**Background**

Banks, clinics and council offices want a robot near the door that greets visitors, answers questions, checks cards, prints queue tickets and leads people to a counter. We are a specialist maker of service robots. We sell through dealers, who deliver, set up and repair on site. We need a reception service robot with a landscape tablet, a turning head and two arms that gesture.

**Goals**

- 200 a year for at least five years, at a works cost below 4,500 euros.
- Travel at 1 m/s, and 8 hours on one charge at a mean draw of 50 W.
- A screen of at least 14 inches, its centre 1,000 to 1,250 mm above the floor.
- Arms that swing at least 35 degrees forward with a 0.1 kg leaflet; a head that turns at least 40 degrees each way.
- Reads 85.6 x 54 mm cards, and prints on rolls 80 mm wide and 60 mm in diameter.
- A dealer changes the battery on site within ten minutes, and staff can wheel the robot away by hand.

**Constraints**

- At most 1,750 mm tall, 700 x 700 mm in plan with arms down, and 60 kg, so that two people can lift it.
- Dry indoor floors with slopes up to 2 degrees and sills up to 8 mm. It must stop before a downward step.
- It stays upright and whole when pushed with 50 N from any side, at any height up to the screen's centre.
- A stop button halts it within 1 m on a level floor and leaves the computers running.
- Van transport: -10 to 50 °C, jolts of 2 g.
- It charges on our existing dock, whose contacts lie 60 and 80 mm above the floor.
- We assemble, wire and test in house. Regional suppliers offer machining, casting, sheet metal, welding, plastics forming and moulding, printing, coating, circuit boards and cable sets.

# The design

**A tall body on a small base**

The screen's height and the plan limit pull against each other. A 50 N push at 1,122 mm makes 56 N m, and a 50 kg robot has only 490 N of weight to answer with. So the battery, wheel drives and wheel driver go at the bottom, and everything above the waist stays light. The base is 515 mm across, and the head tops out at 1,550 mm.

A wider base would stand better, but it would crowd visitors' feet. I drew the small base and added feet that work only in a tip: two skids in front and the heel of the charging block behind, all 14 mm above the floor, so a sill passes under them. With the centre of mass at an estimated 500 mm, and the castors trailing as in forward travel, the weight still gives about 90 N m when the heel lands and about 68 N m when the skids land.

**Keeping the driven wheels on the floor**

Two driven wheels steer by their difference in speed, and four castors carry the body. If all six were rigid, a 10 mm sill under the front castors would lift the driven wheels 10 x 176/317 = 5.6 mm, and the robot would be stranded. Springing the castors instead would let the tall body sway more. So each driven wheel trails on a sprung rocker and can sink 8.7 mm.

The spring gives 126 N at 44 mm from the pivot, so 55 N at the wheel, 100 mm away. With the weight of motors and rockers, the two wheels carry about 170 N. The pivot lies 77 mm up, so each newton of forward drive adds 0.77 N to that load.

I size for a square 10 mm sill, which needs an estimated 190 N of drive. The wheels then carry 170 + 0.77 x 190 = 316 N, which asks for a friction of 0.6. Torque is 190/2 x 0.07 = 6.7 N m a wheel, for a moment, against 4 rated and 10 peak.

Bought 24 V hub motors bring bearings, tyre and encoder in one unit. A geared motor with its own axle would mean more pieces for no gain at this speed. The motor's flatted shaft lies in a slot milled in the aluminium rocker, held from below by an 8 mm steel clamp.

**Stopping, and seeing a step**

From 1 m/s at 1 m/s² a stop takes 500 mm. Range sensors sit 59 mm up and look down 5 degrees, so they read the floor 59/tan 5° = 674 mm ahead. Three look forward and two back. A scanning lidar looks out through a low slit in the base.

The stop button drops two relays in series. The second lays a 0.68 ohm resistor across the wheel driver, so the motors brake themselves while the computers keep their supply. A release switch opens that loop for wheeling by hand. Its other pole opens the relay coils' feed, so the robot cannot drive with its brake released.

**A steel spine under a loose skin**

A load-bearing shell would need thick walls and would have to come off for every repair. Instead, four 20 x 20 x 2 mm steel tubes rise from a 5 mm chassis plate to 1,202 mm, tied by three decks. Under the 50 N push the longest free bay sees 12.5 N x 515/2 = 3.2 N m a post, about 5 MPa in bending at a pin hole. Spring pins in the posts set the height of each deck for welding, which saves a tall fixture.

Plates and brackets are laser-cut and bent. At 200 a year that needs no tools of their own, and a dealer can order one spare.

The skirt hangs from the waist deck. Over 700 mm, ABS grows about 1.7 mm more than steel in 30 degrees, so its foot is screwed in slots with 2.5 mm of travel each way.

**Which skins deserve a mould**

The skirt halves are up to 734 mm tall and the base is 515 mm across. Injection tools that size would weigh on a run of 1,000 robots, so these three are thermoformed from ABS and routed. That asks for open shapes with draft and no bosses; ribs are bonded in.

Head, torso, hatches, arm shells and trims need bosses, laps, flanges or screw cups, which forming cannot give. They are moulded in ABS with 2.5 mm walls. The arm shells fit both sides, so four tools make eight pieces. The hands and the sonar's bezel are printed in nylon, since their shapes would need costly tools.

**Arms that only gesture**

An arm of about 1.3 kg, with its centre some 250 mm below the shoulder, needs 1.3 x 9.81 x 0.25 x sin 45° = 2.3 N m. The leaflet, hanging some 600 mm below it, adds 0.4. A small stepper with a 27:1 planetary gearbox is rated at 4.5. Servos with absolute encoders would cost more, so steps are counted from a home switch.

A visitor may pull sideways on a fingertip, 502 mm below the shaft: 25 N m. The gearbox should not bear that. A 12 mm alloy steel shaft runs in two 6001 bearings 17 mm apart. The shaft sees about 150 MPa and each bearing about 1.5 kN, under its static rating of roughly 2.4 kN.

The right arm swings 45 degrees forward. The left stops at 40, to leave a hand's room under the card reader at the tablet's edge.

The hands are fixed, with thumb and fingers about 20 mm apart, so a leaflet laid between them would fall out. A clip of 0.5 mm spring steel strip, 12 mm wide, is therefore screwed into a seat on the back of each hand, and presses the leaflet against the fingers. The strip is free for 33 mm below the screw's head, and gives about 2.1 N per millimetre. So it is bent 1.5 mm further in than the fingers' back and presses on them even when empty; a leaflet 1.5 mm thick then lifts it 3 mm in all, with about 6 N. At an assumed friction of 0.2 on both faces that holds 2 x 0.2 x 6 = 2.4 N, against a weight of 1 N.

**A neck with cables through it**

Mounting the head straight on a motor would leave the leads outside. A hollow spindle with an 18 mm bore takes them through the middle, and a 16 to 64 tooth belt turns it from the side. The drive is rated at 1.1 N m at the neck, far more than the head's inertia asks. Two steel stops limit the turn 2 degrees past the 45 that the controller uses.

**Power and leads**

Eight hours at 50 W is 400 Wh; a 25.6 V, 20 Ah pack holds 512. Leads climb between the posts through grommets and are tied to the posts. Most plugs are keyed or reach only their own socket; those of the three steppers are told apart by labels.

**Built from the floor up, opened from behind**

Chassis and base come first, then the welded frame with its units, the skirt and waist, the bridge with shoulder and neck drives, the arms and head, and last the chest shells, tablet and front hatch.

For a new paper roll, the front hatch pulls off its magnets. For the battery, the rear hatch is unlocked and two strap screws come out. In a van the strap has to hold 5 kg against 2 g, about 100 N; the jolt test must show that it does.

**Check against the brief**

- Volume: suits the chosen processes. Cost: not costed; formed large shells, shared arm shells, untooled sheet metal and steppers serve it, but the sum against 4,500 euros has to be worked out before release.
- Speed: met on the level, 820 degrees a second on a 70 mm radius is 1.0 m/s. Down slopes it is missed, since the robot keeps to 0.7 there; the buyer has yet to be asked whether that will do. Running time: met on capacity, 512 against 400 Wh.
- Screen: met, 15.6 inches at 1,122 mm.
- Arms: swing and torque met, 40 and 45 degrees; the clips' hold on the leaflet is to be tested. Head: met, 45 each way.
- Cards and paper: met by the bought units; the card slot is 54.6 mm wide, and the printer takes rolls 80 x 60.
- Battery change in ten minutes: to be tested. Wheeling by hand: the release switch frees the motors as drawn, but the push it takes is to be tested; once there are brakes, they must be lifted as well.
- Size: met, 1,550 mm tall and about 586 x 555 in plan, over the reader; the wider base must keep within 700 each way. Mass: met as drawn, about 50 kg against 60; the wider base, the brakes and the contact strip must keep within the rest.
- Slopes: met under power, since 2 degrees ask for 17 N, or 0.6 N m a wheel. Missed with the drives cut: there is no holding brake, so the robot then creeps on a slope. Each driven wheel needs a brake that closes without power and can be lifted by hand, but grips only once the robot stands: locked in reverse, the wheels could tip it. The brake's kind, its place at the wheel, its hand lift and its control have to be worked out.
- Sills: to be tested; the dealer marks them on the robot's map, and the controller takes them forward and slowly.
- Steps: to be tested. Braking unloads the wheels. On the level a stop asks for a friction of 50/132 = 0.38, but down 2 degrees for nearly 0.6. Down slopes, which the dealer marks on its map, the controller keeps to 0.7 m/s and brakes at 0.5 m/s², which takes 490 mm and asks for 42/138 = 0.30.
- 50 N push: missed as drawn. From the side I estimate that it leans on its springs at about 37 N and falls at about 55, which is too little in hand. From behind it leans at about 34 N and tips forward onto its skids, whose 68 N m leave out the momentum it lands with. So the castors, over which it tips, and the base round them must be set wider, and further forward; how much has to be worked out, with the castors swivelled at their worst, and then tested.
- Stop button: estimated at 0.5 m, to be tested.
- Van: heat range and jolts are to be tested; the skirt's slots allow for its growth, but its hem hangs only 1.5 mm above the level of the base's top, so that gap must be made larger.
- Dock: met, contacts at 60 and 80 mm.

There is no bumper, so the robot relies on its sensors to avoid contact. For anyone they miss, a contact strip round the base must open the stop button's circuit; the force of the contact is to be tested. From 1 m/s the robot still runs on for about 500 mm, so the strip's give, its wiring and the speed near people have to be worked out together with the wider base.

The model that follows doesn't have the wider base, the wheels' brakes, the contact strip and the larger gap under the skirt's hem yet. All four must be made before release.

design.py (build123d, millimetres) builds the pieces and their assembly, and ends with product, the parts list, where each made piece names the folder of its shop programs. Its other words: bodies: what moves as one, the first standing still; joins: how the copies of a body hold; joints: a tree, each at 0 in the pose drawn; stops: copies that meet at the end of a range; couples: gears, screws, belts and cables; rolls: how it runs on the floor; springs: their two ends; order: each copy with the way it comes from, and how far; show: about six seconds of the product at work; along: threaded on before the wire is fixed; yearly: how many are made in a year; spec: the ratings, loads, sizes and flows of such a product; drives: what moves each axis; tools: tool points with their payload; harnesses: wires and cables with their ends, holds and runs, cut to length. Part 1 of 5:

FILE: design.py
"""Reception service robot with a tablet: two hub motors, two swinging arms and a turning head. It faces -y; its left is +x."""

import functools
import math

from build123d import *


# ---------------------------------------------------------------- sizes of the skin
# A row is a level section: height, half width, front y, back y, fullness (2 is an ellipse). All are widest at y = 0, where the shells part.
SKIRT = ((135, 255, -241, 270, 2), (195, 247, -234, 258, 2), (270, 230, -222, 234, 2.03), (345, 209, -209, 206, 2.08), (420, 190, -198, 181, 2.14),
         (492, 175, -190, 161, 2.2), (565, 165, -186, 147, 2.25), (640, 159, -184, 138, 2.3), (712, 156, -183, 133, 2.3), (784, 154, -182, 128, 2.3),
         (828, 147, -174, 120, 2.3), (858, 131, -160, 104, 2.3), (894, 98, -132, 74, 2.3))
TORSO = ((880, 106, -140, 79, 2.3), (930, 112, -149, 83, 2.3), (970, 121, -158, 89, 2.3), (1015, 136, -167, 96, 2.35), (1100, 163, -172, 106, 2.45),
         (1160, 174, -160, 106, 2.5), (1200, 172, -138, 101, 2.4), (1222, 162, -121, 96, 2.25), (1241, 137, -104, 89, 2.1), (1259, 111, -86, 81, 2), (1292, 82, -50, 62, 2))
HEAD = ((1297, 3, -4, 3, 2), (1298, 21, -33, 20, 2), (1303, 45, -68, 42, 2), (1315, 68, -96, 62, 2), (1336, 89, -114, 81, 2.05), (1375, 110, -127, 102, 2.1),
        (1428, 119, -132, 114, 2.1), (1455, 116, -129, 112, 2.1), (1478, 108, -121, 105, 2.1), (1499, 96, -109, 94, 2.05), (1518, 80, -91, 78, 2.05),
        (1534, 59, -67, 57, 2), (1543, 39, -44, 38, 2), (1548, 21, -24, 20, 2), (1550, 3, -3, 3, 2))
# The arms' shells are drawn with their outer side toward -y, and serve on both sides.
UPPER_ARM = ((948, 3, -3, 3, 2), (950, 11, -12, 5, 2), (957, 20, -23, 7, 2.1), (972, 29, -34, 9, 2.2), (1000, 35, -42, 11, 2.2), (1050, 41, -48, 14, 2.3),
             (1100, 45, -49, 20, 2.3), (1140, 47, -45, 25, 2.4), (1170, 45, -39, 26, 2.5), (1192, 38, -30, 26, 2.5), (1206, 28, -20, 24, 2.4), (1214, 16, -11, 16, 2.2), (1217, 3, -3, 3, 2))
FOREARM = ((770, 31, -23, 34, 2.2), (820, 36, -28, 37, 2.2), (870, 39, -30, 38, 2.2), (920, 40, -29, 37, 2.2), (965, 39, -25, 33, 2.2), (992, 34, -20, 27, 2.2),
           (1010, 25, -14, 19, 2.1), (1021, 13, -8, 10, 2), (1024, 3, -3, 3, 2))
PALM = ((726, 3, -3, 3, 2), (729, 17, -14, 13, 2.1), (737, 29, -24, 22, 2.3), (750, 34, -30, 28, 2.4), (764, 33, -30, 29, 2.3), (777, 30, -27, 28, 2.2))
FINGERS = ((0, 3, -3, 3, 2), (3, 14, -6, 5, 2.2), (12, 25, -9, 7, 2.5), (35, 33, -11, 9, 2.8), (65, 35, -12, 10, 2.8), (82, 31, -11, 12, 2.5), (94, 18, -7, 8, 2.2), (98, 3, -3, 3, 2))
THUMB = ((0, 3, -3, 3, 2), (3, 7, -6, 6, 2), (12, 11, -8, 8, 2), (35, 14, -9, 9, 2), (58, 17, -10, 10, 2), (72, 13, -8, 8, 2), (80, 3, -3, 3, 2))
SECTIONS = 24  # sections in each loft
WALL = 2.5  # moulded shells
SKIRT_WALL = 3  # drawn from 5 mm sheet
BASE_WALL = 2.6  # drawn from 4 mm sheet
VISOR_WALL = 2
DRAFT = 1.5
SEAM = 0.2  # each shell stands this far off the parting
LAP, REVEAL = 3, 1  # head and torso close in a half lap: its tongue, and the groove that stays outside
BOND = 0.2  # glue line
GAP = 0.6  # round hatches and visor

# Outlines seen from the front, as the half at +x: (x, z)
VISOR = ((0, 1314), (36, 1319), (65, 1340), (85, 1379), (91, 1428), (79, 1475), (46, 1497), (0, 1503))
NECKLINE = ((0, 1198), (22, 1205), (40, 1222), (58, 1244), (73, 1266), (79, 1292), (55, 1325), (0, 1335))
BIB = ((0, 920), (38, 925), (76, 942), (107, 971), (134, 1015), (160, 1075))
YOKE_EDGE = ((0, 809), (40, 815), (85, 835), (135, 858), (170, 868))
APRON = ((0, 240), (42, 243), (80, 256), (112, 286), (128, 340), (133, 420), (133, 500), (133, 575), (135, 640), (139, 680), (147, 705), (154, 720))
COLLAR = ((0, -146), (28, -139), (56, -114), (80, -76), (96, -25), (90, 25), (56, 64), (0, 80))  # seen from above: (x, y)

BASE_D, BASE_Y, BASE_BOTTOM, BASE_EDGE = 515, 15, 32, 7
SLIT_Z, SLIT_Y, SLIT_BLEND = 118, -88, 12  # floor and back wall of the scan slit, and the round between them
WINDOW_Z, WINDOW, WINDOW_TURNS = 57, (45, 13), (-49, 0, 49)
BASE_VENT_X, BASE_VENT = 38, (12, 5)  # the two small slots beside the middle window
REAR_WINDOW_X, BEACON_Z, BEACON_SLIT = 80, 116, (84, 10)  # windows beside the dock block, and the slit over it
WELL, WELL_Y, WELL_TAIL = (436, 132), 10, (250, 222)  # opening for frame and wheels; width and rear end of its tail
SKIRT_TOP, WAIST_Z, BAND_TOP, TORSO_TOP = 878, 888, 1026, 1284
SKIRT_PLAY = 1.5  # under the formed skirt's hem, and between its untooled outside and the yoke
YOKE_BACK = 856  # the yoke's rear edge is level, so that the skirt's rear half slides out under it
BAND_LAP = 16  # the torso's bib covers this much of the waist band
FRONT_HATCH = (150, 554, 792, 42, 12)  # width, bottom, top, lower and upper corner radius
REAR_HATCH = (230, 166, 520, 20, 70)
TICKET_Z, CARD_Z, SLOT, NOTCH = 758, 668, (92, 5), (14, 10)
SONAR_Z, SONAR_PITCH, SONAR_CAN, BEZEL, BEZEL_HOLE = 482, 26, 16, (76, 36), (66, 27)
TRIM = (6, 1.4)  # apron bead: width, height
LAPEL = (20, 1)  # the raised band round the neckline: width, height
EAR_Z, EAR_D, EAR_X, EAR_CAP_D = 1424, 118, (97, 106, 124, 136), 94  # x of root, shoulder, face and crown
CAMERA_Z, LENS_D = 1515, 12
NECK_D, COLLAR_Z, COLLAR_TOP = 76, 1257, 1289
SHOULDER_Z, ELBOW_Z, WRIST_Z, FINGERTIP_Z, THUMB_TIP_Z = 1170, 988, 778, 668, 686
UPPER_ARM_X, FOREARM_X, HAND_X = 202, 240, 235  # where their shells part
ELBOW_X, ELBOW_R = 226, 41  # the lap between upper arm and forearm
TABLET, TABLET_AT, TABLET_LEAN = (384, 236, 18), (0, -240, 1122), 14
DISPLAY, TABLET_HUMP, VESA = (345, 194), (200, 130, 12), 75  # 15.6 inch, VESA 75
READER, READER_AT, HOLDER_X = (114, 110, 30), (259, -62), 252
MIC_Z, MIC_D, MIC_H, MIC_Y = 1022, 66, 28, -156

# ---------------------------------------------------------------- sizes inside
PLATE, SHEET, THIN, BAR = 5, 3, 2, 8  # stock thicknesses
CLEAR = {3: 3.4, 4: 4.5, 5: 5.5, 6: 6.6, 8: 9, 10: 11}
PITCH = {3: 0.5, 4: 0.7, 5: 0.8, 6: 1, 8: 1.25, 10: 1.5}
PILOT, PASSAGE = 3.4, 4.8  # for 4.2 thread-forming screws
CLINCH = {3: 4.2, 4: 5.4, 5: 6.4}  # holes for press-in nuts
SIDES = (1, -1)  # left, right


def both(*points):
    """The points and their mirror images across x = 0."""
    return [(side * x, *rest) for x, *rest in points for side in SIDES]


def around(radius, turns):
    return [(radius * math.cos(math.radians(turn)), radius * math.sin(math.radians(turn))) for turn in turns]


# chassis
WHEEL_D, WHEEL_W, TRACK = 140, 44, 360
AXLE_D, AXLE_FLATS, AXLE_Z = 15, 13, WHEEL_D / 2
AXLE_END, AXLE_SHOULDER = 99, 147  # the flats end in a shoulder, which seats on the rocker's outer face
CHASSIS_D, CHASSIS_Z = 480, 100
CHASSIS_TOP = CHASSIS_Z + PLATE
CASTOR_H, CASTOR_D, CASTOR_W, CASTOR_TRAIL = 70, 50, 18, 22
CASTORS = both((124, -148), (135, 169))  # the body stands on all four, which are rigid on the chassis
# Each driven wheel trails on a sprung rocker, so that it stays loaded on a 10 mm sill and at the foot of a 1:12 ramp. The pivot lies 100 before the wheel and 77 above
# the floor, so each newton of drive puts 0.77 more on the wheel and takes it off the castors: a square 10 mm sill needs 190 N of drive, and the wheels then carry 315.
ROCKER_W, ROCKER_H, ROCKER_Y, ROCKER_RANGE = 44, 25, (-99, 41), (-5, 3.5)  # the wheel sinks 8.7, and rises 6
AXLE_SLOT = (AXLE_D + 0.3, AXLE_FLATS - 1)  # the shaft stands 1 proud, so that the clamp squeezes it
ROCKER_X, ROCKER_Z = AXLE_SHOULDER - ROCKER_W / 2, AXLE_Z + AXLE_FLATS / 2 - AXLE_SLOT[1]
ROCKER_TOP = ROCKER_Z + ROCKER_H
CLAMP_SCREWS = both((12, -16), (12, 16))
PIVOT_Y, PIVOT_Z, BUSH = -85, 77, (12, 12, 18, 1)  # outside, length, flange and its thickness
PIVOT, HANGER = (10, 50), (8, 40)  # shoulder screws: diameter and length; the hanger passes through the spring, and holds the rocker when the robot is lifted
CLEVIS_W, CLEVIS_L, CLEVIS_SCREWS = ROCKER_W + 2 * BUSH[3] + 0.5, 40, both((11, -11), (11, 11))
SPRING_D, SPRING_WIRE, SPRING_COILS, SPRING_FREE = 21, 2.5, 4.5, 39.5  # 14 N/mm, and 126 N as fitted
SPRING_Y, SPRING_POCKET, HANGER_SLOT, HANGER_HOLE = PIVOT_Y + 44, (24, 20), (13, 10), 6.1
SPRING_Z = ROCKER_TOP - SPRING_POCKET[1]
BUFFER, BUFFER_Y = (20, 6), PIVOT_Y + 70
SKIDS, SKID_D, SKID_Z = both((40, -208)), 25, 14
LIDAR_Y, LIDAR_D, LIDAR_H = -165, 76, 35
LIDAR_SCREWS = both((20, LIDAR_Y - 20), (20, LIDAR_Y + 20))
# The range sensors look down at the floor: a long reading is a step down, a short one a foot or a cable duct. Each is taught its reading on a level floor.
# The front three meet an edge 710 or more before a castor does, from whatever side it comes; a stop from 1 m/s takes 520.
RANGER_R, RANGER_Z, RANGER_DIP, RANGER_PITCH, REAR_RANGER_INSET = 234, 59, 5, 37, 16  # radius and height of their seats
RANGER_FEET = both((14, 14 - RANGER_R))
DOCK, DOCK_Y, DOCK_Z, CONTACT, CONTACT_PITCH = (100, 40, CHASSIS_Z - SKID_Z), 272, (60, 80), (84, 14), 60
RECEIVER, RECEIVER_Y, RECEIVER_SCREWS = (40, 24, 18), 218, both((15, 0))
THIN_NUT, LUG = 2, 1  # a ring terminal lies between two nuts
DOCK_SCREWS, DOCK_NOTCH = both((18, DOCK_Y - 31)), (DOCK[0] + 4, CHASSIS_Z + 3)  # the notch's width and top
DOCK_THREAD, DOCK_DRILL = 23, (6 - PITCH[6], 28)
PILLARS, PILLAR_H = both((162, 145), (162, -68)), 35
BASE_TOP = CHASSIS_TOP + PILLAR_H + BASE_WALL

# frame
POST, POST_WALL, POST_X, POST_Y = 20, 2, 50, (-40, 34)
POSTS = both(*[(POST_X, y) for y in POST_Y])
FRAME_X, FRAME_FRONT, FRAME_BACK, FRAME_TOP = POST_X + POST / 2, POST_Y[0] - POST / 2, POST_Y[1] + POST / 2, 1202
LOWER_DECK_TOP, MID_DECK_TOP = BASE_TOP + SHEET, 355
RIB, RIB_DEPTH, RIB_TONGUE, RIB_EAR = 10, 18, 15, 24
SEAM_SCREW_Z, SEAM_SCREW_INSET, DRIVER_HOLE = (200, 480, 780), 33, 10
FOOT_SCREW_Z, FOOT_SLIDE = 166, 5  # the skirt's foot is screwed to two lugs, in slots that take up its tolerance and its growth with heat
HEM_TURNS, HEM_LIP, HEM_LEAN = (45, 75, 105, 135, 225, 270, 315), (30, 163), 8  # lips of the lower deck: where round the skirt; width and top; lean
HEM_PAD, HEM_PAD_Z = (25, 12, 3.5), 156
WAIST_DECK_TOP = WAIST_Z - WALL - RIB_TONGUE
WAIST_SCREWS, WAIST_HOLE, WAIST_HOLE_Y = both((84, -RIB / 2), (30, -110)), (132, 144), -21
YOKE_GATE, BAND_GATE = both((12, -106))  # each has a hole for the stub of the other's sprue
GROMMET_HOLE, RANGER_LEAD_HOLE, CORE = 40, 16, (0, -3)  # the harness climbs between the posts
GROMMETS = {GROMMET_HOLE: (32, 46), RANGER_LEAD_HOLE: (12, 21)}  # bore, lip
BAY_Y, BAY_Z, BAY_H, BAY_W, BAY_SCREW_X = -148, 691, 200, 149, 70
PRINTER_SCREWS, CARD_PANEL_SCREWS = (both((BAY_SCREW_X, BAY_Z + way * 21), (BAY_SCREW_X, BAY_Z + way * 51)) for way in SIDES)
PRINTER, PRINTER_Y, PRINTER_Z, PAPER = (116, 92, 102), -120, 686, (80, 60)  # the roll's width and diameter
CARD_UNIT, CARD_UNIT_Y, CARD_UNIT_SCREWS = (68, 104, 20), -122, both((42, CARD_Z))
# Spring pins in the posts set the heights of all that is welded to them: the lower deck lies under its pins, the other decks on theirs.
PIN_D, FRAME_PIN_L, LONG_PIN_L = 4, 24, 30
DECK_PINS = (LOWER_DECK_TOP + PIN_D / 2, MID_DECK_TOP - SHEET - PIN_D / 2, WAIST_DECK_TOP - SHEET - PIN_D / 2)
BAY_PINS, PANEL_PINS = (BAY_Z - 60, BAY_Z + 60), (1010, 1100)  # for the front and the rear panel
FRONT_MAGNETS, MAGNET = both((67.5, 612), (67.5, 775)), (8, 3)
CATCH_Y, CATCH_Z, SWITCH_Y = 228, 175, 163
REAR_MAGNETS = both((80, CATCH_Z, CATCH_Y), (72, 380, SWITCH_Y))
LOCK_Z, LOCK_Y, LOCK_D, TOE_X, TOE_Y = 492, 152, 16, 20, 260.2

# electric units
BATTERY, BATTERY_Y, BATTERY_PAD = (200, 125, 150), 115, (40, 100, 2)
BATTERY_Z = LOWER_DECK_TOP + THIN
STRAP_W, STRAP_TOP, TRAY_END = 44, BATTERY_Z + BATTERY[2] + BATTERY_PAD[2] + THIN, 200
STRAP_SCREWS, TRAY_SCREWS = both((12, TRAY_END - 8)), both((80, TRAY_END - 8))
DRIVER, DRIVER_Y = (130, 96, 32), -130
DRIVER_SCREWS = both((71, DRIVER_Y - 30), (71, DRIVER_Y + 30))
COMPUTER, COMPUTER_Y = (130, 110, 44), -115
COMPUTER_SCREWS = both((71, COMPUTER_Y - 48), (71, COMPUTER_Y + 48))
CATCH_SCREWS, SWITCH_SCREWS = both((40, CATCH_Y - 16)), both((70, SWITCH_Y - 14))
SWITCH_Z, SWITCH_PITCH, SWITCH_WELL = 412, 32, (94, 36)
MAIN_SWITCH, RELEASE_SWITCH, CHARGE_SOCKET = ((way * SWITCH_PITCH, SWITCH_Z) for way in (1, 0, -1))
# the release switch
RELEASE_L = 31  # rim length, in front of the panel
RELEASE_W = 25  # rim width
RELEASE_RIM = 2.2  # rim thickness
RELEASE_CUT_L = 28.5  # cut-out length
RELEASE_CUT_W = 22  # cut-out width
RELEASE_PANEL_MIN = 0.8  # thinnest panel
RELEASE_PANEL_MAX = 3  # thickest panel
RELEASE_DEPTH = 17  # body depth behind the panel's front, without the tabs
RELEASE_TILT = 8  # tilt of the rocker to either side
RELEASE_TAB_W = 6.3  # width of the push-on tabs
RELEASE_TAB_L = 9  # length of the tabs
RELEASE_TABS = [[0, -5.5], [0, 5.5], [10, -5.5], [10, 5.5]]  # tabs' places, x and y
# the brake resistor, and the boards
RESISTOR, RESISTOR_FLANGE, RESISTOR_AT, RESISTOR_HOLES = (27, 65, 24), (47.5, 3.5), (125, -115), both((18.5, -17.5), (18.5, 17.5))
RESISTOR_SCREWS, RESISTOR_TAG = [(RESISTOR_AT[0] + x, RESISTOR_AT[1] + y) for x, y in RESISTOR_HOLES], (44, 12)  # the tags' reach and height
BOARD, BOARD_LIFT = 1.6, 10
POWER_BOARD, POWER_BOARD_Y, POWER_HOLES = (200, 90, 3), 94, both((95, -40), (95, 40)) + [(0, -40), (0, 40)]  # length, width, corner
MOTION_BOARD, MOTION_BOARD_Z, MOTION_HOLES = (116, 104, 3), 976, both((34, -46), (34, 30))
FACE_BOARD, FACE_Z, FACE_HOLES, FACE_LIFT, FACE_MASK = (100, 110, 28), 1408, both((32, -42), (32, 42)), 40, (116, 150)
CHASSIS_TIES = [(0, -58, 90), *both((90, -118, 0)), (0, -85, 90), (0, 90, 90), (0, 190, 90), (0, -112, 90), (30, 90, 90), (30, 160, 90)]  # x, y, and the cable's heading
MID_DECK_TIES = both((102, -25, 90))

# chest
PANEL_Y = FRAME_FRONT - SHEET
CHEST_Y, CHEST_Z, CHEST_HOLE_Z = -120, (1038, 1142), 1108
CHEST_BOSSES, CHEST_SCREWS = both((92, 1050), (92, 1100)), both((31, 1088), (31, 1128))
SCREEN_X, SCREEN_H, SCREEN_SCREWS = 47, 60, ((48, -16), (48, 16))  # the cheeks meet at x; screws behind the tablet's face and above its middle
SCREEN_TIE_Y, SCREEN_TIE_Z = -125, (1094, 1122)
BACK_Z, BACK_LIFT = 1108, 35
BACK_Y = FRAME_BACK + SHEET + BACK_LIFT
BACK_STANDOFFS, BACK_SCREWS = both((29, BACK_Z - 36), (29, BACK_Z + 34)), both((62, BACK_Z - 36), (62, BACK_Z + 38))
SPEAKER, SPEAKER_X, SPEAKER_PITCH = (52, 32), 62, 42
SPEAKER_SCREWS = both(*[(SPEAKER_X + i * SPEAKER_PITCH / 2, BACK_Z + j * SPEAKER_PITCH / 2) for i in SIDES for j in SIDES])
MIC_SCREWS = both((22, MIC_Z))
VESA_SCREWS, HOLDER_SCREWS = both((VESA / 2, VESA / 2), (VESA / 2, -VESA / 2)), [(172, 85), (172, -85)]
READER_SCREWS = [(READER_AT[0] + x, READER_AT[1] + y) for x, y in ((-30, 30), (30, -30))]

# shoulders, along x
NEMA, NEMA_PITCH, NEMA_PILOT, NEMA_THREAD = 42.3, 31, 22, 4.5  # NEMA 17
NEMA_SCREWS = both((NEMA_PITCH / 2, NEMA_PITCH / 2), (NEMA_PITCH / 2, -NEMA_PITCH / 2))
GEARBOX_X, GEARMOTOR_L = 100, (36, 40)
CHEEK_X = GEARBOX_X + SHEET
BEARING_6001, BEARING_6805 = (12, 28, 8), (25, 37, 7)
SEAT_PLAY = 0.02  # inner rings slide on, and are set in bearing retainer
HOUSING_D, HOUSING_END, HOUSING_SEAT = 60, 153, (6, 126)  # the seats of its screws: diameter and x
SHOULDER_BEARINGS = (124, 141)
SHAFT_X, SHAFT_HEAD, SHAFT_SET_X = (104, 182), (20, 122), 112
KEY, KEYWAY = (3, 14, 1.2), (15, 1.4)  # DIN 6885, 3 x 3 x 14: width, length and height over the shaft; length and depth in the hub
VANE_X, VANE_W, VANE_R = 154, 14, 45
HUB_D, HUB_PIN_X, SPINE_X = 38, 168, 207
HUB_SCREWS = around(13.5, (30, 150, 270))
ARM_BACK, ARM_FORWARD = 20, {1: 40, -1: 45}  # the left arm leaves a hand's room under the reader
STOP_R, OVERRUN = 24, 2  # the hard stops of arms and neck lie this many degrees past the controller's range
HOME_R, HOME_L = 40, 60  # M8 proximity switches
UPPER_ARM_SCREWS, FOREARM_SCREWS, HAND_SCREW_Z, ELBOW_PITCH = (1050, 1105), (825, 910), 762, 16
UPPER_SPINE_W, SPINE_W, ELBOW_D = 32, 26, 28
LEAFLET_CLIP, CLIP_SEAT, CLIP_SCREW_Z = (12, 0.5), (-28.5, 716, 740), 730  # the strip's width and thickness; y, bottom and top of its seat on the hand's back
GUSSET, GUSSET_Y = 68, (FRAME_FRONT - 2.5, FRAME_BACK + 2.5)
TAB = (8, 2.5)  # gussets and neck stops stand in slots of the bridge

# neck and head, along z
BRIDGE_TOP = FRAME_TOP + SHEET
NECK_HOUSING, NECK_FLANGE = (44, 1178), (60, 1210)  # diameter, and the z at which it ends
NECK_BEARINGS, NECK_RANGE = (1181, NECK_FLANGE[1] - BEARING_6805[2]), 45
NECK_SCREWS = around(26, (45, 135, 225, 315))
SPINDLE_D, SPINDLE_BORE, SPINDLE_Z, SPINDLE_FLANGE = 28, 18, (1177, 1312), (44, 8)
HEAD_SCREWS = around(18, (45, 135, 225, 315))
BELT_PITCH, BELT_W, BELT_Z, PINION_TEETH, PULLEY_TEETH, NECK_MOTOR_Y = 3, 9, 1223, 16, 64, 55.2  # HTD 3M, 240 long
PULLEY_HUB, NECK_HOME_Y = (42, 1242), -40
NECK_MOTOR_L, NECK_SHAFT, PINION_HUB, PINION_SET_Z = 48, (5, 24), (12, -13), -9.5
MOTOR_PLATE, TENSION_SCREWS, BELT_SLACK, BELT_TAKE_UP = (76, 40), both((31, NECK_MOTOR_Y + 2)), 5, 2  # the plate slides so far toward the neck, and away
STOP_PIN, STOP_PIN_Z, NECK_STOP_R, NECK_STOP_W, SLEEVE_Z = (6, 35), 1236, 36, 18, (1245, 1307)
SLEEVE_POSTS = both(*around(46, (-20, 20)))
HEAD_SHEET, HEAD_FRAME_Y, EAR_TAB_X, EAR_SCREWS = 4, -30, 92, [(0, 10), (0, -10)]
BROW_BOSSES, JAW_BOSSES, NAPE_SCREWS, NAPE_LIFT = both((53, 1520)), both((84, 1352)), both((45, 1348), (45, 1484)), 80
CAMERA_SCREWS, CAMERA_LIFT = [(14, CAMERA_Z + 12), (-14, CAMERA_Z - 12)], 20


# ---------------------------------------------------------------- helpers
LOW = (Align.CENTER, Align.CENTER, Align.MIN)
HIGH = (Align.CENTER, Align.CENTER, Align.MAX)
UP, DOWN, FRONT, BACK, LEFT, RIGHT = (0, 0, 1), (0, 0, -1), (0, -1, 0), (0, 1, 0), (1, 0, 0), (-1, 0, 0)


def aim(at, way=UP):
    """The place at a point whose z points that way; x stays x, or else is y."""
    return Plane(at, x_dir=(0, 1, 0) if way[0] else (1, 0, 0), z_dir=way).location


def facing(y):
    """The plane of a front view at that y: its sketches have x and z, and extrude toward the front."""
    return Plane.XZ.offset(-y)


def rod(at, way, d, length, mode=Mode.ADD):
    with Locations(aim(at, way)):
        Cylinder(d / 2, length, align=LOW, mode=mode)


def bore(at, way, d, length):
    rod(at, way, d, length, Mode.SUBTRACT)


def holes(points, d):
    """Round holes in the sketch at hand."""
    with Locations(*points):
        Circle(d / 2, mode=Mode.SUBTRACT)


def pad(x0, x1, y0, y1, radius=0, mode=Mode.ADD):
    """A rectangle in the sketch at hand, by its edges."""
    with Locations(((x0 + x1) / 2, (y0 + y1) / 2)):
        if radius:
            RectangleRounded(abs(x1 - x0), abs(y1 - y0), radius, mode=mode)
        else:
            Rectangle(abs(x1 - x0), abs(y1 - y0), mode=mode)


def pin(at, way, d, length, draft=DRAFT):
    """A drafted boss or core pin that widens from its tip."""
    return Solid.make_cone(d / 2, d / 2 + length * math.tan(math.radians(draft)), length, Plane(aim(at, way)))


@functools.cache
def row_curve(rows):
    """Steps between the rows and slopes at them, for curves that pass through all rows and never overshoot."""
    steps = [math.hypot(b[0] - a[0], max(abs(v - u) for u, v in zip(a[1:4], b[1:4]))) for a, b in zip(rows, rows[1:])]
    rates = [[(v - u) / step for u, v in zip(a, b)] for a, b, step in zip(rows, rows[1:], steps)]
    slopes = [rates[0], *([2 * p * q / (p + q) if p * q > 0 else 0 for p, q in zip(a, b)] for a, b in zip(rates, rates[1:])), rates[-1]]
    return steps, slopes


def row_at(rows, share):
    steps, slopes = row_curve(rows)
    along, k = share * sum(steps), 0
    while k < len(steps) - 1 and along > steps[k]:
        along, k = along - steps[k], k + 1
    t, step = along / steps[k], steps[k]
    return [(1 + 2 * t) * (1 - t) ** 2 * a + t * (1 - t) ** 2 * step * p + t * t * (3 - 2 * t) * b + t * t * (t - 1) * step * q
            for a, b, p, q in zip(rows[k], rows[k + 1], slopes[k], slopes[k + 1])]


def skin_point(rows, share, turn, wall=0):
    """A point of the skin, at a share of its length and a turn from +x toward +y; with wall, that far inside it."""
    if wall:
        rise = skin_point(rows, share + 0.01, turn) - skin_point(rows, share - 0.01, turn)
        run = skin_point(rows, share, turn + 3) - skin_point(rows, share, turn - 3)
        return skin_point(rows, share, turn) - run.cross(rise).normalized() * wall
    z, half, front, back, fullness = row_at(rows, share)
    c, s = math.cos(math.radians(turn)), math.sin(math.radians(turn))
    reach = (abs(c) ** fullness + abs(s) ** fullness) ** (-1 / fullness)
    return Vector(half * reach * c, (back if s > 0 else -front) * reach * s, z)


def share_at(rows, z):
    low, high = 0, 1
    for _ in range(30):
        middle = (low + high) / 2
        low, high = (middle, high) if row_at(rows, middle)[0] < z else (low, middle)
    return low


def skin_depth(rows, x, z, side):
    """How far the skin lies from the parting at x and z, toward the front (-1) or the back (1)."""
    _, half, front, back, fullness = row_at(rows, share_at(rows, z))
    return (back if side > 0 else -front) * max(1 - abs(x / half) ** fullness, 0) ** (1 / fullness)


@functools.cache
def body(rows, wall=0):
    """The smooth solid through the rows; with wall, the room inside it, or if negative a coat round it."""
    turns, wires = [15 * j for j in range(24)], []
    for k in range(SECTIONS):
        share = k / (SECTIONS - 1)
        z, half = row_at(rows, share)[:2]
        if k in (0, SECTIONS - 1) and half < 5:  # a tip keeps its wall
            points = [skin_point(rows, share, turn) + Vector(0, 0, -wall if k else wall) for turn in turns]
        else:
            points = [skin_point(rows, share, turn, wall) for turn in turns]
        if k in (0, SECTIONS - 1) and half >= 5:  # a wide end is level and open
            rises = [skin_point(rows, share + 0.01, turn) - skin_point(rows, share - 0.01, turn) for turn in turns]
            points = [point + rise * ((z - point.Z) / rise.Z) for point, rise in zip(points, rises)]
        rear, front = points[:13], points[12:] + points[:1]
        lean = math.tan(math.radians(DRAFT))  # both halves lean in from the parting
        wires.append(Wire([Edge.make_spline(arc, [Vector(-way * lean, way, 0) * abs(arc[1].Y), Vector(-way * lean, -way, 0) * abs(arc[1].Y)], parameters=list(range(13)), scale=False)
                           for way, arc in ((1, level(rear)), (-1, level(front)))]))
    return Solid.make_loft(wires)


def level(arc):
    """The arc with both ends on the parting."""
    return [Vector(arc[0].X, 0, arc[0].Z), *arc[1:-1], Vector(arc[-1].X, 0, arc[-1].Z)]


def half_space(side, bottom=0, top=1600, seam=SEAM):
    """What a front (-1) or rear (1) shell may fill."""
    return Solid.make_box(800, 400, top - bottom, Plane((-400, seam if side > 0 else -400 - seam, bottom)))


def lap_core(rows, wall, length):
    """What lies that far inside the skin at a front shell's rim, drawn out to the back."""
    return Solid.extrude((body(rows, wall) & half_space(-1)).faces().sort_by(Axis.Y)[-1], (0, length, 0))


def tongues(shell, rows):
    """The inner half of a front shell's wall runs on into the rear shell."""
    rims = shell.faces().filter_by(Plane.XZ).group_by(Axis.Y)[-1]
    return [Solid.extrude(rim, (0, LAP, 0)) & lap_core(rows, (WALL + SEAM) / 2, LAP) for rim in rims]


def tongue_rebate(rows):
    return lap_core(rows, (WALL - SEAM) / 2, LAP + REVEAL)


def outline(half, grow=0):
    """A smooth symmetric face through the points of its half."""
    points = [Vector(x, y) for x, y in (*half, *((-x, y) for x, y in half[-2:0:-1]))]
    normals = [(b - a).normalized().cross(Vector(UP)) for a, b in zip(points[-1:] + points, points[1:] + points[:1])]
    return Face(Wire([Edge.make_spline([point + normal * grow for point, normal in zip(points, normals)], periodic=True)]))


def under(half, lift=0):
    """The face beneath a symmetric edge line."""
    points = [Vector(x, z + lift) for x, z in (*((-x, z) for x, z in half[:0:-1]), *half)]
    corners = [points[-1], Vector(points[-1].X, 700), Vector(points[0].X, 700), points[0]]
    return Face(Wire([Edge.make_spline(points), *(Edge.make_line(a, b) for a, b in zip(corners, corners[1:]))]))


def between(first, y0, second, y1):
    """The ruled solid from one front-view face at y0 to another at y1."""
    return Solid.make_loft([(facing(y0) * first).outer_wire(), (facing(y1) * second).outer_wire()], ruled=True)


# ---------------------------------------------------------------- base and skirt
BASE_CENTRE = Pos(0, BASE_Y, 0)
WINDOW_PLACES = [*(BASE_CENTRE * Rot(0, 0, turn) for turn in WINDOW_TURNS), *(Pos(side * REAR_WINDOW_X, BASE_Y - REAR_RANGER_INSET) * Rot(0, 0, 180) for side in SIDES)]


@functools.cache
def base_body(wall=0, bottom=BASE_BOTTOM):
    """The base with the step of the scan slit; with wall, the room inside."""
    slope = math.tan(math.radians(DRAFT))
    radius = lambda z: BASE_D / 2 - wall - (z - BASE_BOTTOM) * slope
    with BuildPart() as base:
        with Locations((0, BASE_Y, bottom)):  # the side tapers upward and doesn't tuck under
            Cone(radius(bottom), radius(BASE_TOP - wall), BASE_TOP - wall - bottom, rotation=(0, 0, 90), align=LOW)
        with BuildSketch(Plane.YZ) as step:
            Polygon((-300, SLIT_Z - wall), (SLIT_Y - 4 + wall, SLIT_Z - wall), (SLIT_Y + 4 + wall, SLIT_Z + 60 - wall), (-300, SLIT_Z + 60), align=None)
            fillet(step.vertices().group_by(Axis.Y)[0].sort_by(Axis.X)[-1], SLIT_BLEND + wall)
        extrude(amount=300, both=True, mode=Mode.SUBTRACT)
        brink = base.edges().filter_by(Axis.X).sort_by(Axis.Z)[-1]
        fillet(brink, BASE_EDGE + 3 - wall)
        side = base.faces().filter_by(GeomType.CONE).edges().filter_by(lambda edge: edge.bounding_box().min.Z > SLIT_Z - 10)
        fillet(side, BASE_EDGE - wall)
    return base.part


def base_top_openings():
    with BuildSketch() as openings:
        with Locations((0, WELL_Y)):
            RectangleRounded(*WELL, 20)
        pad(-WELL_TAIL[0] / 2, WELL_TAIL[0] / 2, -50, WELL_TAIL[1], 70)
        with Locations((0, LIDAR_Y)):
            Circle(LIDAR_D / 2 + 2)
    return openings.sketch


def middle_windows():
    with BuildSketch() as windows:
        with Locations((0, WINDOW_Z)):
            SlotOverall(*WINDOW)
        with Locations(*both((BASE_VENT_X, WINDOW_Z))):
            SlotOverall(*BASE_VENT, rotation=90)
    return windows.sketch


def side_windows():
    """As seen from the front."""
    turn = math.radians(WINDOW_TURNS[-1])
    with BuildSketch() as windows:
        with Locations(*both((BASE_D / 2 * math.sin(turn), WINDOW_Z))):
            RectangleRounded(WINDOW[0] * math.cos(turn), WINDOW[1], 5)
    return windows.sketch


def rear_windows():
    with BuildSketch() as windows:
        with Locations(*both((REAR_WINDOW_X, WINDOW_Z))):
            SlotOverall(WINDOW[0] - 5, WINDOW[1])
        with Locations((0, BEACON_Z)):
            SlotOverall(*BEACON_SLIT)
    return windows.sketch


def make_base_shell():
    with BuildPart() as shell:
        add(base_body())
        add(base_body(BASE_WALL, BASE_BOTTOM - 10), mode=Mode.SUBTRACT)
        extrude(Plane.XY.offset(CHASSIS_Z) * base_top_openings(), amount=60, mode=Mode.SUBTRACT)
        for windows in (middle_windows(), side_windows()):
            extrude(facing(-100) * windows, amount=160, mode=Mode.SUBTRACT)
        extrude(facing(100) * rear_windows(), amount=-180, mode=Mode.SUBTRACT)
        with Locations((0, DOCK_Y, DOCK_NOTCH[1])):  # notch for the dock block
            Box(DOCK_NOTCH[0], 40, 90, align=HIGH, mode=Mode.SUBTRACT)
        for x, y in PILLARS:
            bore((x, y, BASE_TOP), DOWN, CLEAR[5], 5)
    return shell.part


def hatch_outline(sizes, grow=0):
    width, bottom, top, lower, upper = sizes
    with BuildSketch() as hatch:
        pad(-width / 2 - grow, width / 2 + grow, bottom - grow, top + grow)
        fillet(hatch.vertices().group_by(Axis.Y)[0], lower + grow)
        fillet(hatch.vertices().group_by(Axis.Y)[-1], upper + grow)
    return hatch.sketch


SEAM_SCREWS, FOOT_SCREWS = (both(*[(round(row_at(SKIRT, share_at(SKIRT, z))[1]) - SEAM_SCREW_INSET, z) for z in heights]) for heights in (SEAM_SCREW_Z, [FOOT_SCREW_Z]))


def skirt_openings(side):
    with BuildSketch() as openings:
        add(hatch_outline(REAR_HATCH if side > 0 else FRONT_HATCH, GAP))
        if side < 0:
            with Locations((0, SONAR_Z)):
                SlotOverall(*BEZEL_HOLE)
        else:
            with Locations(*SEAM_SCREWS):  # ways for the screwdriver
                Circle(DRIVER_HOLE / 2)
    return openings.sketch


def skirt_half(side):
    with BuildPart() as shell:
        add(body(SKIRT))
        add(half_space(side, BASE_TOP + SKIRT_PLAY, YOKE_BACK - GAP if side > 0 else SKIRT_TOP), mode=Mode.INTERSECT)
        add(body(SKIRT, SKIRT_WALL), mode=Mode.SUBTRACT)
        extrude(facing(0) * skirt_openings(side), amount=-side * 300, mode=Mode.SUBTRACT)
    return shell.part


def make_skirt_front():
    return skirt_half(-1)


def make_skirt_rear():
    return skirt_half(1)


def rib_outline(bottom, top, screws, hole):
    """The flange that is bonded into each edge of a skirt half."""
    seam = body(SKIRT, SKIRT_WALL + 0.5).edges().filter_by(lambda edge: edge.bounding_box().size.Z > 500).sort_by(Axis.X)[-1]
    edge = sorted(((point.X, point.Z) for point in seam.positions([k / 60 for k in range(61)])), key=lambda point: point[1])
    inner = [(x - RIB_DEPTH, z) for x, z in edge[::3] if z < 845]
    with BuildSketch() as rib:
        with BuildLine():
            Spline(*edge)
            Polyline(edge[-1], (0, edge[-1][1]), (0, edge[0][1]), edge[0])
        make_face()
        with BuildLine():
            Spline(*inner)
            Polyline(inner[-1], (98, WAIST_DECK_TOP), (0, WAIST_DECK_TOP), (0, inner[0][1]), inner[0])
        make_face(mode=Mode.SUBTRACT)
        for x, z in screws[::2]:
            pad(x - RIB_EAR / 2, x + RIB_EAR, z - RIB_EAR / 2, z + RIB_EAR / 2, 6)
        holes(screws[::2], hole)
        pad(WAIST_SCREWS[0][0] - 10, 300, bottom, top, mode=Mode.INTERSECT)
    return rib.sketch


def make_seam_rib():
    """Its tongue hangs the skirt on the waist deck, and its lowest ear is screwed to a lug of the lower deck."""
    with BuildPart() as rib:
        extrude(facing(RIB / 2) * rib_outline(LOWER_DECK_TOP + 6, WAIST_DECK_TOP + RIB_TONGUE, SEAM_SCREWS + FOOT_SCREWS, PILOT), amount=RIB, dir=FRONT)
        bore((WAIST_SCREWS[0][0], 0, WAIST_DECK_TOP), UP, CLEAR[4], RIB_TONGUE)
    return rib.part


def make_rear_seam_rib():
    with BuildPart() as rib:
        extrude(facing(RIB / 2) * rib_outline(FOOT_SCREW_Z + 16, YOKE_BACK - 6, SEAM_SCREWS, PASSAGE), amount=RIB, dir=FRONT)
    return rib.part


def make_apron_bead():
    skin = body(SKIRT).faces().sort_by(Axis.Y)[0]
    turn_at = lambda x, z: math.degrees(math.atan2(x / row_at(SKIRT, share_at(SKIRT, z))[1], skin_depth(SKIRT, x, z, -1) / skin_depth(SKIRT, 0, z, -1)))
    unrolled = Edge.make_spline([Vector(3 * turn_at(x, z), z) for x, z in (*((-x, z) for x, z in APRON[:0:-1]), *APRON)])
    on_skirt = lambda point: skin_point(SKIRT, share_at(SKIRT, point.Y), 270 + point.X / 3)
    width, height, wires = *TRIM, []
    for k in range(81):
        spot, way = unrolled.position_at(k / 80), unrolled.tangent_at(k / 80)
        foot = skin.closest_points(on_skirt(spot))[0]
        out = skin.normal_at(foot)
        across = (on_skirt(spot + way) - on_skirt(spot - way)).cross(out).normalized() * (width / 2)
        foot += out * (BOND / 2)
        wires.append(Wire([Edge.make_line(foot - across, foot + across), Edge.make_three_point_arc(foot + across, foot + out * height, foot - across)]))
    with BuildPart() as bead:
        add(Solid.make_loft(wires))
    return bead.part


def hatch_blank(sizes, side):
    with BuildPart() as blank:
        extrude(facing(side * 90) * hatch_outline(sizes), amount=-side * 200)
    return blank.part


def hatch_slots():
    """Two slots, each with a finger notch; they flare inward."""
    with BuildPart() as slots:
        for x, z, width, height in ((0, TICKET_Z, *SLOT), (0, CARD_Z, *SLOT), (0, TICKET_Z - 4, *NOTCH), (33, CARD_Z - 4, *NOTCH)):
            for y, grow in ((-165, 2.2), (-190, -0.8)):
                with BuildSketch(facing(y)):
                    with Locations((x, z)):
                        RectangleRounded(width + 2 * grow, height + 2 * grow, 2 + grow)
            loft(ruled=True)
    return slots.part


def magnet_seats(places, side):
    """Bosses behind a hatch, and the stepped pockets in them."""
    way = (0, side, 0)
    bosses = [pin((x, y + side * 0.3, z), way, MAGNET[0] + 3.2, 45, 0.7) for x, z, y in places]
    pockets = [pin((x, y + side * depth, z), (0, -side, 0), d, depth, 0.7) for x, z, y in places
               for d, depth in ((MAGNET[0] + 0.1, MAGNET[1]), (MAGNET[0] - 2, skin_depth(SKIRT, x, z, side) - abs(y) - 4))]
    return bosses, pockets


def ticket_chute():
    """A funnel behind the upper slot, which takes the ticket from the printer's mouth."""
    with BuildPart() as chute:
        with BuildSketch(facing(PRINTER_Y - PRINTER[1] / 2 - 2)):
            with Locations((0, TICKET_Z)):
                RectangleRounded(SLOT[0] + 6, SLOT[1] + 6, 5)
        extrude(amount=20, taper=-0.7)
    return chute.part


def make_front_hatch():
    bosses, pockets = magnet_seats([(x, z, BAY_Y) for x, z in FRONT_MAGNETS], -1)
    with BuildPart() as hatch:
        add(body(SKIRT))
        add(hatch_blank(FRONT_HATCH, -1), mode=Mode.INTERSECT)
        add(body(SKIRT, WALL).cut(*bosses, ticket_chute()), mode=Mode.SUBTRACT)
        add([hatch_slots(), *pockets], mode=Mode.SUBTRACT)
    return hatch.part


def lock_seat(wall=0):
    return pin((0, LOCK_Y - wall, LOCK_Z), BACK, 28 + 2 * wall, 30, 8)


def switch_well(wall=0, deeper=0):
    """Leads to the main switch, the brake's release switch and the charge socket."""
    with BuildPart() as well:
        for depth in (-deeper, 32):
            grow = wall + depth / 8
            with BuildSketch(facing(SWITCH_Y + 6 + depth)):
                with Locations((0, SWITCH_Z)):
                    RectangleRounded(SWITCH_WELL[0] + 2 * grow, SWITCH_WELL[1] + 2 * grow, 6 + wall)
        loft(ruled=True)
    return well.part


def make_rear_hatch():
    """Gives the way to battery, fuses and power board."""
    bosses, pockets = magnet_seats(REAR_MAGNETS, 1)
    with BuildPart() as hatch:
        add(body(SKIRT))
        add(hatch_blank(REAR_HATCH, 1), mode=Mode.INTERSECT)
        add(body(SKIRT, WALL).cut(*bosses, lock_seat(WALL), switch_well(2)), mode=Mode.SUBTRACT)
        with BuildSketch(*[Plane.YZ.offset(side * TOE_X) for side in SIDES]):  # two toes reach down behind the skirt's wall
            with Locations((TOE_Y, REAR_HATCH[1])):
                Polygon((-5, -8), (0, -8), (0, 0.5), (1.8, 0.7), (-1.2, 16), (-5, 4), align=None)
        extrude(amount=1, both=True)
        add([lock_seat(), switch_well(deeper=1), *pockets], mode=Mode.SUBTRACT)
        with BuildSketch(facing(LOCK_Y + 1)):  # double-D hole of a 16 mm cam lock
            with Locations((0, LOCK_Z)):
                Circle(LOCK_D / 2 + 0.2)
                Rectangle(LOCK_D - 2.6, 2 * LOCK_D, mode=Mode.INTERSECT)
        extrude(amount=WALL + 2, mode=Mode.SUBTRACT)
    return hatch.part


SONAR_Y, SONAR_SCREW_X, SONAR_CAN_L = -177, 26.5, 12  # the seat of the sonar's board


def make_sonar_bezel():
    with BuildPart() as bezel:
        with BuildSketch(facing(SONAR_Y)):
            with Locations((0, SONAR_Z)):
                SlotOverall(*BEZEL)
        extrude(amount=30)
        add(body(SKIRT, -BOND / 2), mode=Mode.SUBTRACT)
        with BuildSketch(facing(SONAR_Y)):  # spigot
            with Locations((0, SONAR_Z)):
                SlotOverall(BEZEL_HOLE[0] - 2 * GAP, BEZEL_HOLE[1] - 2 * GAP)
        extrude(amount=30)
        add(body(SKIRT, -1.6), mode=Mode.INTERSECT)
        for side in SIDES:
            bore((side * SONAR_PITCH / 2, SONAR_Y, SONAR_Z), FRONT, SONAR_CAN + 0.6, 30)
            add(pin((side * SONAR_PITCH / 2, SONAR_Y - SONAR_CAN_L, SONAR_Z), FRONT, SONAR_CAN, 6, 30), mode=Mode.SUBTRACT)
            bore((side * SONAR_SCREW_X, SONAR_Y, SONAR_Z), FRONT, 2.3, 9.5)
    return bezel.part


# ---------------------------------------------------------------- waist, torso and collar
def slab(bottom, top):
    return Solid.make_box(800, 800, top - bottom, Plane((-400, -400, bottom)))


def waist_holes(other_gate):
    with BuildPart() as cutter:
        with BuildSketch(Plane.XY.offset(WAIST_Z)):
            with Locations((0, WAIST_HOLE_Y)):
                RectangleRounded(*WAIST_HOLE, 8)
            with Locations(*WAIST_SCREWS, other_gate):
                Circle(2.6)
        extrude(amount=WALL + 1, both=True)
    return cutter.part


def make_hip_yoke():
    """Laps over the skirt's front half, and meets the rear one edge to edge."""
    with BuildPart() as yoke:
        add(body(SKIRT, -WALL - SKIRT_PLAY))
        add(slab(780, WAIST_Z), mode=Mode.INTERSECT)
        add(body(SKIRT, -SKIRT_PLAY) & slab(770, WAIST_Z - WALL), mode=Mode.SUBTRACT)
        for cutter in (between(under(YOKE_EDGE), -250, under(YOKE_EDGE), 250), half_space(1, 700, YOKE_BACK), waist_holes(BAND_GATE)):
            add(cutter, mode=Mode.SUBTRACT)
    return yoke.part


BAND_INSET = WALL + 0.5


def make_waist_band():
    """A cup on the yoke; the torso's shells close round its rim."""
    with BuildPart() as band:
        add(body(TORSO, BAND_INSET))
        add(slab(WAIST_Z, BAND_TOP), mode=Mode.INTERSECT)
        add(body(TORSO, BAND_INSET + WALL) & slab(WAIST_Z + WALL, 1060), mode=Mode.SUBTRACT)
        add(between(under(BIB, BAND_LAP), -250, under(BIB, BAND_LAP), 250), mode=Mode.INTERSECT)
        add(waist_holes(YOKE_GATE), mode=Mode.SUBTRACT)
    return band.part


def cups(places, side, wall=0):
    """The recesses for screw heads in a shell, from floors that lie on the places; with wall, their outsides."""
    return [pin((x, y + side * (WALL - wall), z), (0, side, 0), 9.5 + 1.6 * wall, 70, 1) for x, y, z in places]


def cup_holes(places, side):
    return [pin((x, y - side, z), (0, side, 0), PASSAGE, WALL + 2) for x, y, z in places]


def bosses(places, side):
    return [pin(place, (0, side, 0), 8.4, 80, 0.6) for place in places]


def pilots(rows, places, side, floor=5):
    """Cored holes for thread-forming screws, down to the wall's level."""
    depths = [skin_depth(rows, x, z, side) - side * y - floor for x, y, z in places]
    return [pin(place, (0, side, 0), PILOT, depth, -0.55) for place, depth in zip(places, depths)]


def drafted_end(z, way, side):
    """What a shell loses above (1) or below (-1) a height; the cut leans for draft."""
    with BuildPart() as end:
        with BuildSketch(Plane.YZ):
            rise = -way * math.tan(math.radians(2 * DRAFT))
            Polygon((-side * 10, z - 10 * rise), (side * 200, z + 200 * rise), (side * 200, z + way * 40), (-side * 10, z + way * 40), align=None)
        extrude(amount=200, both=True)
    return end.part


def torso_openings(side):
    """Edges and windows of a torso shell."""
    rise = 200 * math.tan(math.radians(4 * DRAFT))
    cutters = [between(under(BIB, -0.7 * rise), -side * 2, under(BIB, 0.3 * rise), side * 200), drafted_end(TORSO_TOP, 1, side),
               Solid.make_cylinder(HUB_D / 2 + 3, 400, Plane(aim((-200, 0, SHOULDER_Z), LEFT)))]
    if side < 0:
        with BuildPart() as window:  # for the screen's arm and leads
            with BuildSketch(facing(-150)):
                pad(-SCREEN_X - 3, SCREEN_X + 3, CHEST_HOLE_Z - 34, CHEST_HOLE_Z + 34, 5)
            extrude(amount=40, taper=-3)
        return [*cutters, window.part, between(outline(NECKLINE, -3), -2, outline(NECKLINE, 6), -160)]
    return [*cutters, pin((0, 90, BACK_Z), BACK, 43, 30, 3)]  # stop button


def mic_seat(wall=0):
    return pin((0, MIC_Y + wall, MIC_Z), FRONT, MIC_D + 1 + 2 * wall, 30, 3)


CHEST_POINTS = [(x, CHEST_Y, z) for x, z in CHEST_BOSSES]
BACK_POINTS = [(x, BACK_Y + SHEET, z) for x, z in BACK_SCREWS]
GRILLE = [(side * SPEAKER_X + x, BACK_Z + z) for side in SIDES for ring in range(3) for x, z in around(9 * ring, range(0, 360, 60 // ring if ring else 360))]


def lapel():
    width, height = LAPEL
    return between(outline(NECKLINE, width), 10, outline(NECKLINE, width - 6), -170) & body(TORSO, -height)


def make_torso_front():
    with BuildPart() as shell:
        add(body(TORSO))
        add(lapel())
        add(half_space(-1, 890, 1290), mode=Mode.INTERSECT)
        add(body(TORSO, WALL).cut(*bosses(CHEST_POINTS, -1), mic_seat(WALL)), mode=Mode.SUBTRACT)
        for cutter in (*torso_openings(-1), mic_seat(), *pilots(TORSO, CHEST_POINTS, -1)):
            add(cutter, mode=Mode.SUBTRACT)
        for (x, z), d in zip([(0, MIC_Z), *MIC_SCREWS], (22, CLEAR[3], CLEAR[3])):
            bore((x, MIC_Y - 1, z), BACK, d, WALL + 2)
        add(tongues(shell, TORSO))
    return shell.part


def make_torso_rear():
    with BuildPart() as shell:
        add(body(TORSO))
        add(half_space(1, 890, 1290, REVEAL - SEAM), mode=Mode.INTERSECT)
        add(body(TORSO, WALL).cut(*cups(BACK_POINTS, 1, WALL)), mode=Mode.SUBTRACT)
        for cutter in (*torso_openings(1), tongue_rebate(TORSO), cups(BACK_POINTS, 1), cup_holes(BACK_POINTS, 1)):
            add(cutter, mode=Mode.SUBTRACT)
        with BuildSketch(facing(120)):  # speaker grilles
            with Locations(*GRILLE):
                Circle(2.2)
        extrude(amount=35, mode=Mode.SUBTRACT)
    return shell.part


COLLAR_INSET = WALL + 0.5


def collar_dish(drop=0):
    with BuildPart() as dish:
        with BuildSketch(Plane.XY.offset(COLLAR_Z - drop)):
            Ellipse(NECK_D / 2 + 6, NECK_D / 2 + 7)
        with BuildSketch(Plane.XY.offset(COLLAR_Z + 45 - drop)):
            with Locations((0, -95)):
                Ellipse(112, 170)
        loft()
    return dish.part


def collar_blank():
    return Solid.extrude(Plane.XY.offset(COLLAR_TOP) * outline(COLLAR), (0, 0, -125))


def make_collar():
    """Dishes down to the neck; it lies on the sleeve's shoulder, and the torso's shells trap it."""
    with BuildPart() as collar:
        add(body(TORSO, COLLAR_INSET))
        add(collar_blank(), mode=Mode.INTERSECT)
        add(collar_dish(), mode=Mode.SUBTRACT)
        add((body(TORSO, COLLAR_INSET + WALL) & slab(1100, COLLAR_TOP - 2)) - collar_dish(WALL), mode=Mode.SUBTRACT)
        bore((0, 0, COLLAR_Z - 5), UP, NECK_D + 1.4, 10)
    return collar.part


def make_neck_sleeve():
    bottom, top = SLEEVE_Z
    radius, seat = NECK_D / 2, COLLAR_Z - WALL
    with BuildPart() as sleeve:
        with BuildSketch(Plane.XZ):
            Polygon((radius - 1, bottom), (radius + 14, bottom), (radius + 14, bottom + SHEET), (radius + 2.8, bottom + SHEET), (radius + 2.6, seat),
                    (radius + 0.5, seat), (radius - 0.5, top), (radius - 2.3, top), align=None)
        revolve(axis=Axis.Z)
        for x, y in SLEEVE_POSTS:
            bore((x, y, bottom), UP, CLEAR[4], SHEET)
    return sleeve.part


# ---------------------------------------------------------------- head
BROW_POINTS, JAW_POINTS = ([(x, HEAD_FRAME_Y, z) for x, z in points] for points in (BROW_BOSSES, JAW_BOSSES))
NAPE_POINTS = [(x, HEAD_FRAME_Y + HEAD_SHEET + NAPE_LIFT, z) for x, z in NAPE_SCREWS]
REBATE, LEDGE = VISOR_WALL + BOND, 6

def head_openings(side):
    cutters = [Solid.make_cylinder(EAR_D / 2 + 0.5, 60, Plane(aim((way * 85, 0, EAR_Z), (way, 0, 0)))) for way in SIDES]
    cutters.append(Solid.make_cylinder(NECK_D / 2 + 2, 30, Plane(aim((0, 0, 1285)))))
    if side < 0:
        cutters += [between(outline(VISOR, -LEDGE - 2), -40, outline(VISOR, 2 - LEDGE), -140), pin((0, -70, CAMERA_Z), FRONT, LENS_D + 0.6, 40, 3)]
    return cutters


def visor_rebate(more=0):
    """Its wall flares out from the head's middle."""
    rim = [(x, z, skin_depth(HEAD, x, z, -1) - 2 * REBATE) for x, z in VISOR]
    near, far = (outline([(x * y / depth, EAR_Z + (z - EAR_Z) * y / depth) for x, z, depth in rim], (GAP + more) * y / 90) for y in (40, 140))
    return between(near, -40, far, -140) - body(HEAD, REBATE + more)


def make_head_front():
    ledge = between(outline(VISOR, 2), -20, outline(VISOR, 5), -140) - body(HEAD, REBATE + 1.8)
    with BuildPart() as shell:
        add(body(HEAD))
        add(half_space(-1), mode=Mode.INTERSECT)
        add(body(HEAD, WALL).cut(ledge).cut(*bosses(BROW_POINTS + JAW_POINTS, -1)), mode=Mode.SUBTRACT)
        for cutter in (*head_openings(-1), visor_rebate(), pilots(HEAD, BROW_POINTS, -1), pilots(HEAD, JAW_POINTS, -1, 10)):
            add(cutter, mode=Mode.SUBTRACT)
        add(tongues(shell, HEAD))
    return shell.part


def make_head_rear():
    with BuildPart() as shell:
        add(body(HEAD))
        add(half_space(1, seam=REVEAL - SEAM), mode=Mode.INTERSECT)
        add(body(HEAD, WALL).cut(*cups(NAPE_POINTS, 1, WALL)), mode=Mode.SUBTRACT)
        for cutter in (head_openings(1), tongue_rebate(HEAD), cups(NAPE_POINTS, 1), cup_holes(NAPE_POINTS, 1)):
            add(cutter, mode=Mode.SUBTRACT)
    return shell.part


def make_visor():
    with BuildPart() as visor:
        extrude(facing(0) * outline(VISOR), amount=150, dir=FRONT)
        add(body(HEAD), mode=Mode.INTERSECT)
        add(body(HEAD, VISOR_WALL), mode=Mode.SUBTRACT)
    return visor.part


EAR_FLOOR = EAR_TAB_X + 20  # the ring's floor lies on two standoffs


def ear_body(wall=0):
    """An ear ring along z, dished for its screws; with wall, the room inside."""
    root, shoulder, face, _ = EAR_X
    with BuildPart() as ear:
        with BuildSketch(Plane.XZ):
            Polygon((0, root - wall), (EAR_D / 2 - wall, root - wall), (EAR_D / 2 - 0.4 - wall, shoulder - wall / 3), (EAR_CAP_D / 2 + 1 - 0.6 * wall, face - wall),
                    (20.3 + wall, face - wall), (20 + wall, EAR_FLOOR + WALL - wall), (0, EAR_FLOOR + WALL - wall), align=None)
        revolve(axis=Axis.Z)
    return ear.part


def make_ear_ring():
    with BuildPart() as ring:
        add(ear_body())
        fillet(ring.edges().filter_by(GeomType.CIRCLE).group_by(Axis.Z)[1], 14)
        add(ear_body(WALL), mode=Mode.SUBTRACT)
        for x, y in EAR_SCREWS:
            bore((x, y, EAR_FLOOR), UP, CLEAR[4], WALL)
    return ring.part


def ear_dome(wall=0):
    _, _, face, crown = EAR_X
    with BuildPart() as dome:
        with BuildSketch(Plane.XZ):
            with BuildLine():
                rim = (EAR_CAP_D / 2 - 0.1 - wall, face + 2.8 - 0.8 * wall)
                TangentArc((0, crown - wall), rim, tangent=(1, 0))
                Polyline(rim, (rim[0] + 0.1, face - wall), (0, face - wall), (0, crown - wall))
            make_face()
        revolve(axis=Axis.Z)
    return dome.part


def make_ear_cap():
    spigot = pin((0, 0, EAR_X[2] - 5), UP, 39.8, 20, 1) - pin((0, 0, EAR_X[2] + 15), DOWN, 36.2, 21, 1)
    with BuildPart() as cap:
        add(ear_dome())
        fillet(cap.edges().filter_by(GeomType.CIRCLE).filter_by(Plane.XY).sort_by(Axis.Z)[-1], 2)
        add(ear_dome(WALL) - spigot, mode=Mode.SUBTRACT)
    return cap.part


# ---------------------------------------------------------------- arms' shells and hands
UPPER_INNER_POINTS = [(0, UPPER_ARM_X - SPINE_X, z) for z in UPPER_ARM_SCREWS]
UPPER_OUTER_POINTS = [(0, UPPER_ARM_X - SPINE_X - BAR, z) for z in UPPER_ARM_SCREWS]
FORE_INNER_POINTS = [(0, BAR / 2, z) for z in FOREARM_SCREWS]
FORE_OUTER_POINTS = [(0, -BAR / 2, z) for z in FOREARM_SCREWS]
LAP_Y = {-1: UPPER_ARM_X - ELBOW_X, 1: FOREARM_X - ELBOW_X - 1}


def elbow_lap(side, wall=0):
    """The flat at the elbow, in the upper arm's outer shell (-1) or the forearm's inner one (1)."""
    with BuildPart() as lap:
        with BuildSketch(facing(LAP_Y[side] - side * wall)):
            with Locations((0, ELBOW_Z - 2 + side * 40)):
                SlotCenterToCenter(80, 2 * (ELBOW_R - side + wall), rotation=90)
        extrude(amount=-side * 40, taper=-3)
    return lap.part


def elbow_hole(side):
    return pin((0, LAP_Y[side] - side * 4, ELBOW_Z), (0, side, 0), ELBOW_D + 1, 6)


def shoulder_hole():
    return pin((0, 5, SHOULDER_Z), BACK, HUB_D + 0.2, 30, 2 * DRAFT)


def make_upper_arm_outer():
    with BuildPart() as shell:
        add(body(UPPER_ARM))
        add(half_space(-1), mode=Mode.INTERSECT)
        add(body(UPPER_ARM, WALL).cut(elbow_lap(-1, WALL), *bosses(UPPER_OUTER_POINTS, -1)), mode=Mode.SUBTRACT)
        for cutter in (elbow_lap(-1), elbow_hole(-1), pilots(UPPER_ARM, UPPER_OUTER_POINTS, -1)):
            add(cutter, mode=Mode.SUBTRACT)
    return shell.part


def make_upper_arm_inner():
    with BuildPart() as shell:
        add(body(UPPER_ARM))
        add(half_space(1), mode=Mode.INTERSECT)
        add(body(UPPER_ARM, WALL), mode=Mode.SUBTRACT)
        for cup in cups(UPPER_INNER_POINTS, 1, WALL):
            add(cup & body(UPPER_ARM, WALL / 3))
        for cutter in (shoulder_hole(), cups(UPPER_INNER_POINTS, 1), cup_holes(UPPER_INNER_POINTS, 1)):
            add(cutter, mode=Mode.SUBTRACT)
    return shell.part


def make_forearm_outer():
    with BuildPart() as shell:
        add(body(FOREARM))
        add(half_space(-1, WRIST_Z - 2), mode=Mode.INTERSECT)
        add(body(FOREARM, WALL).cut(*bosses(FORE_OUTER_POINTS, -1)), mode=Mode.SUBTRACT)
        for cutter in (drafted_end(WRIST_Z, -1, -1), pilots(FOREARM, FORE_OUTER_POINTS, -1)):
            add(cutter, mode=Mode.SUBTRACT)
    return shell.part
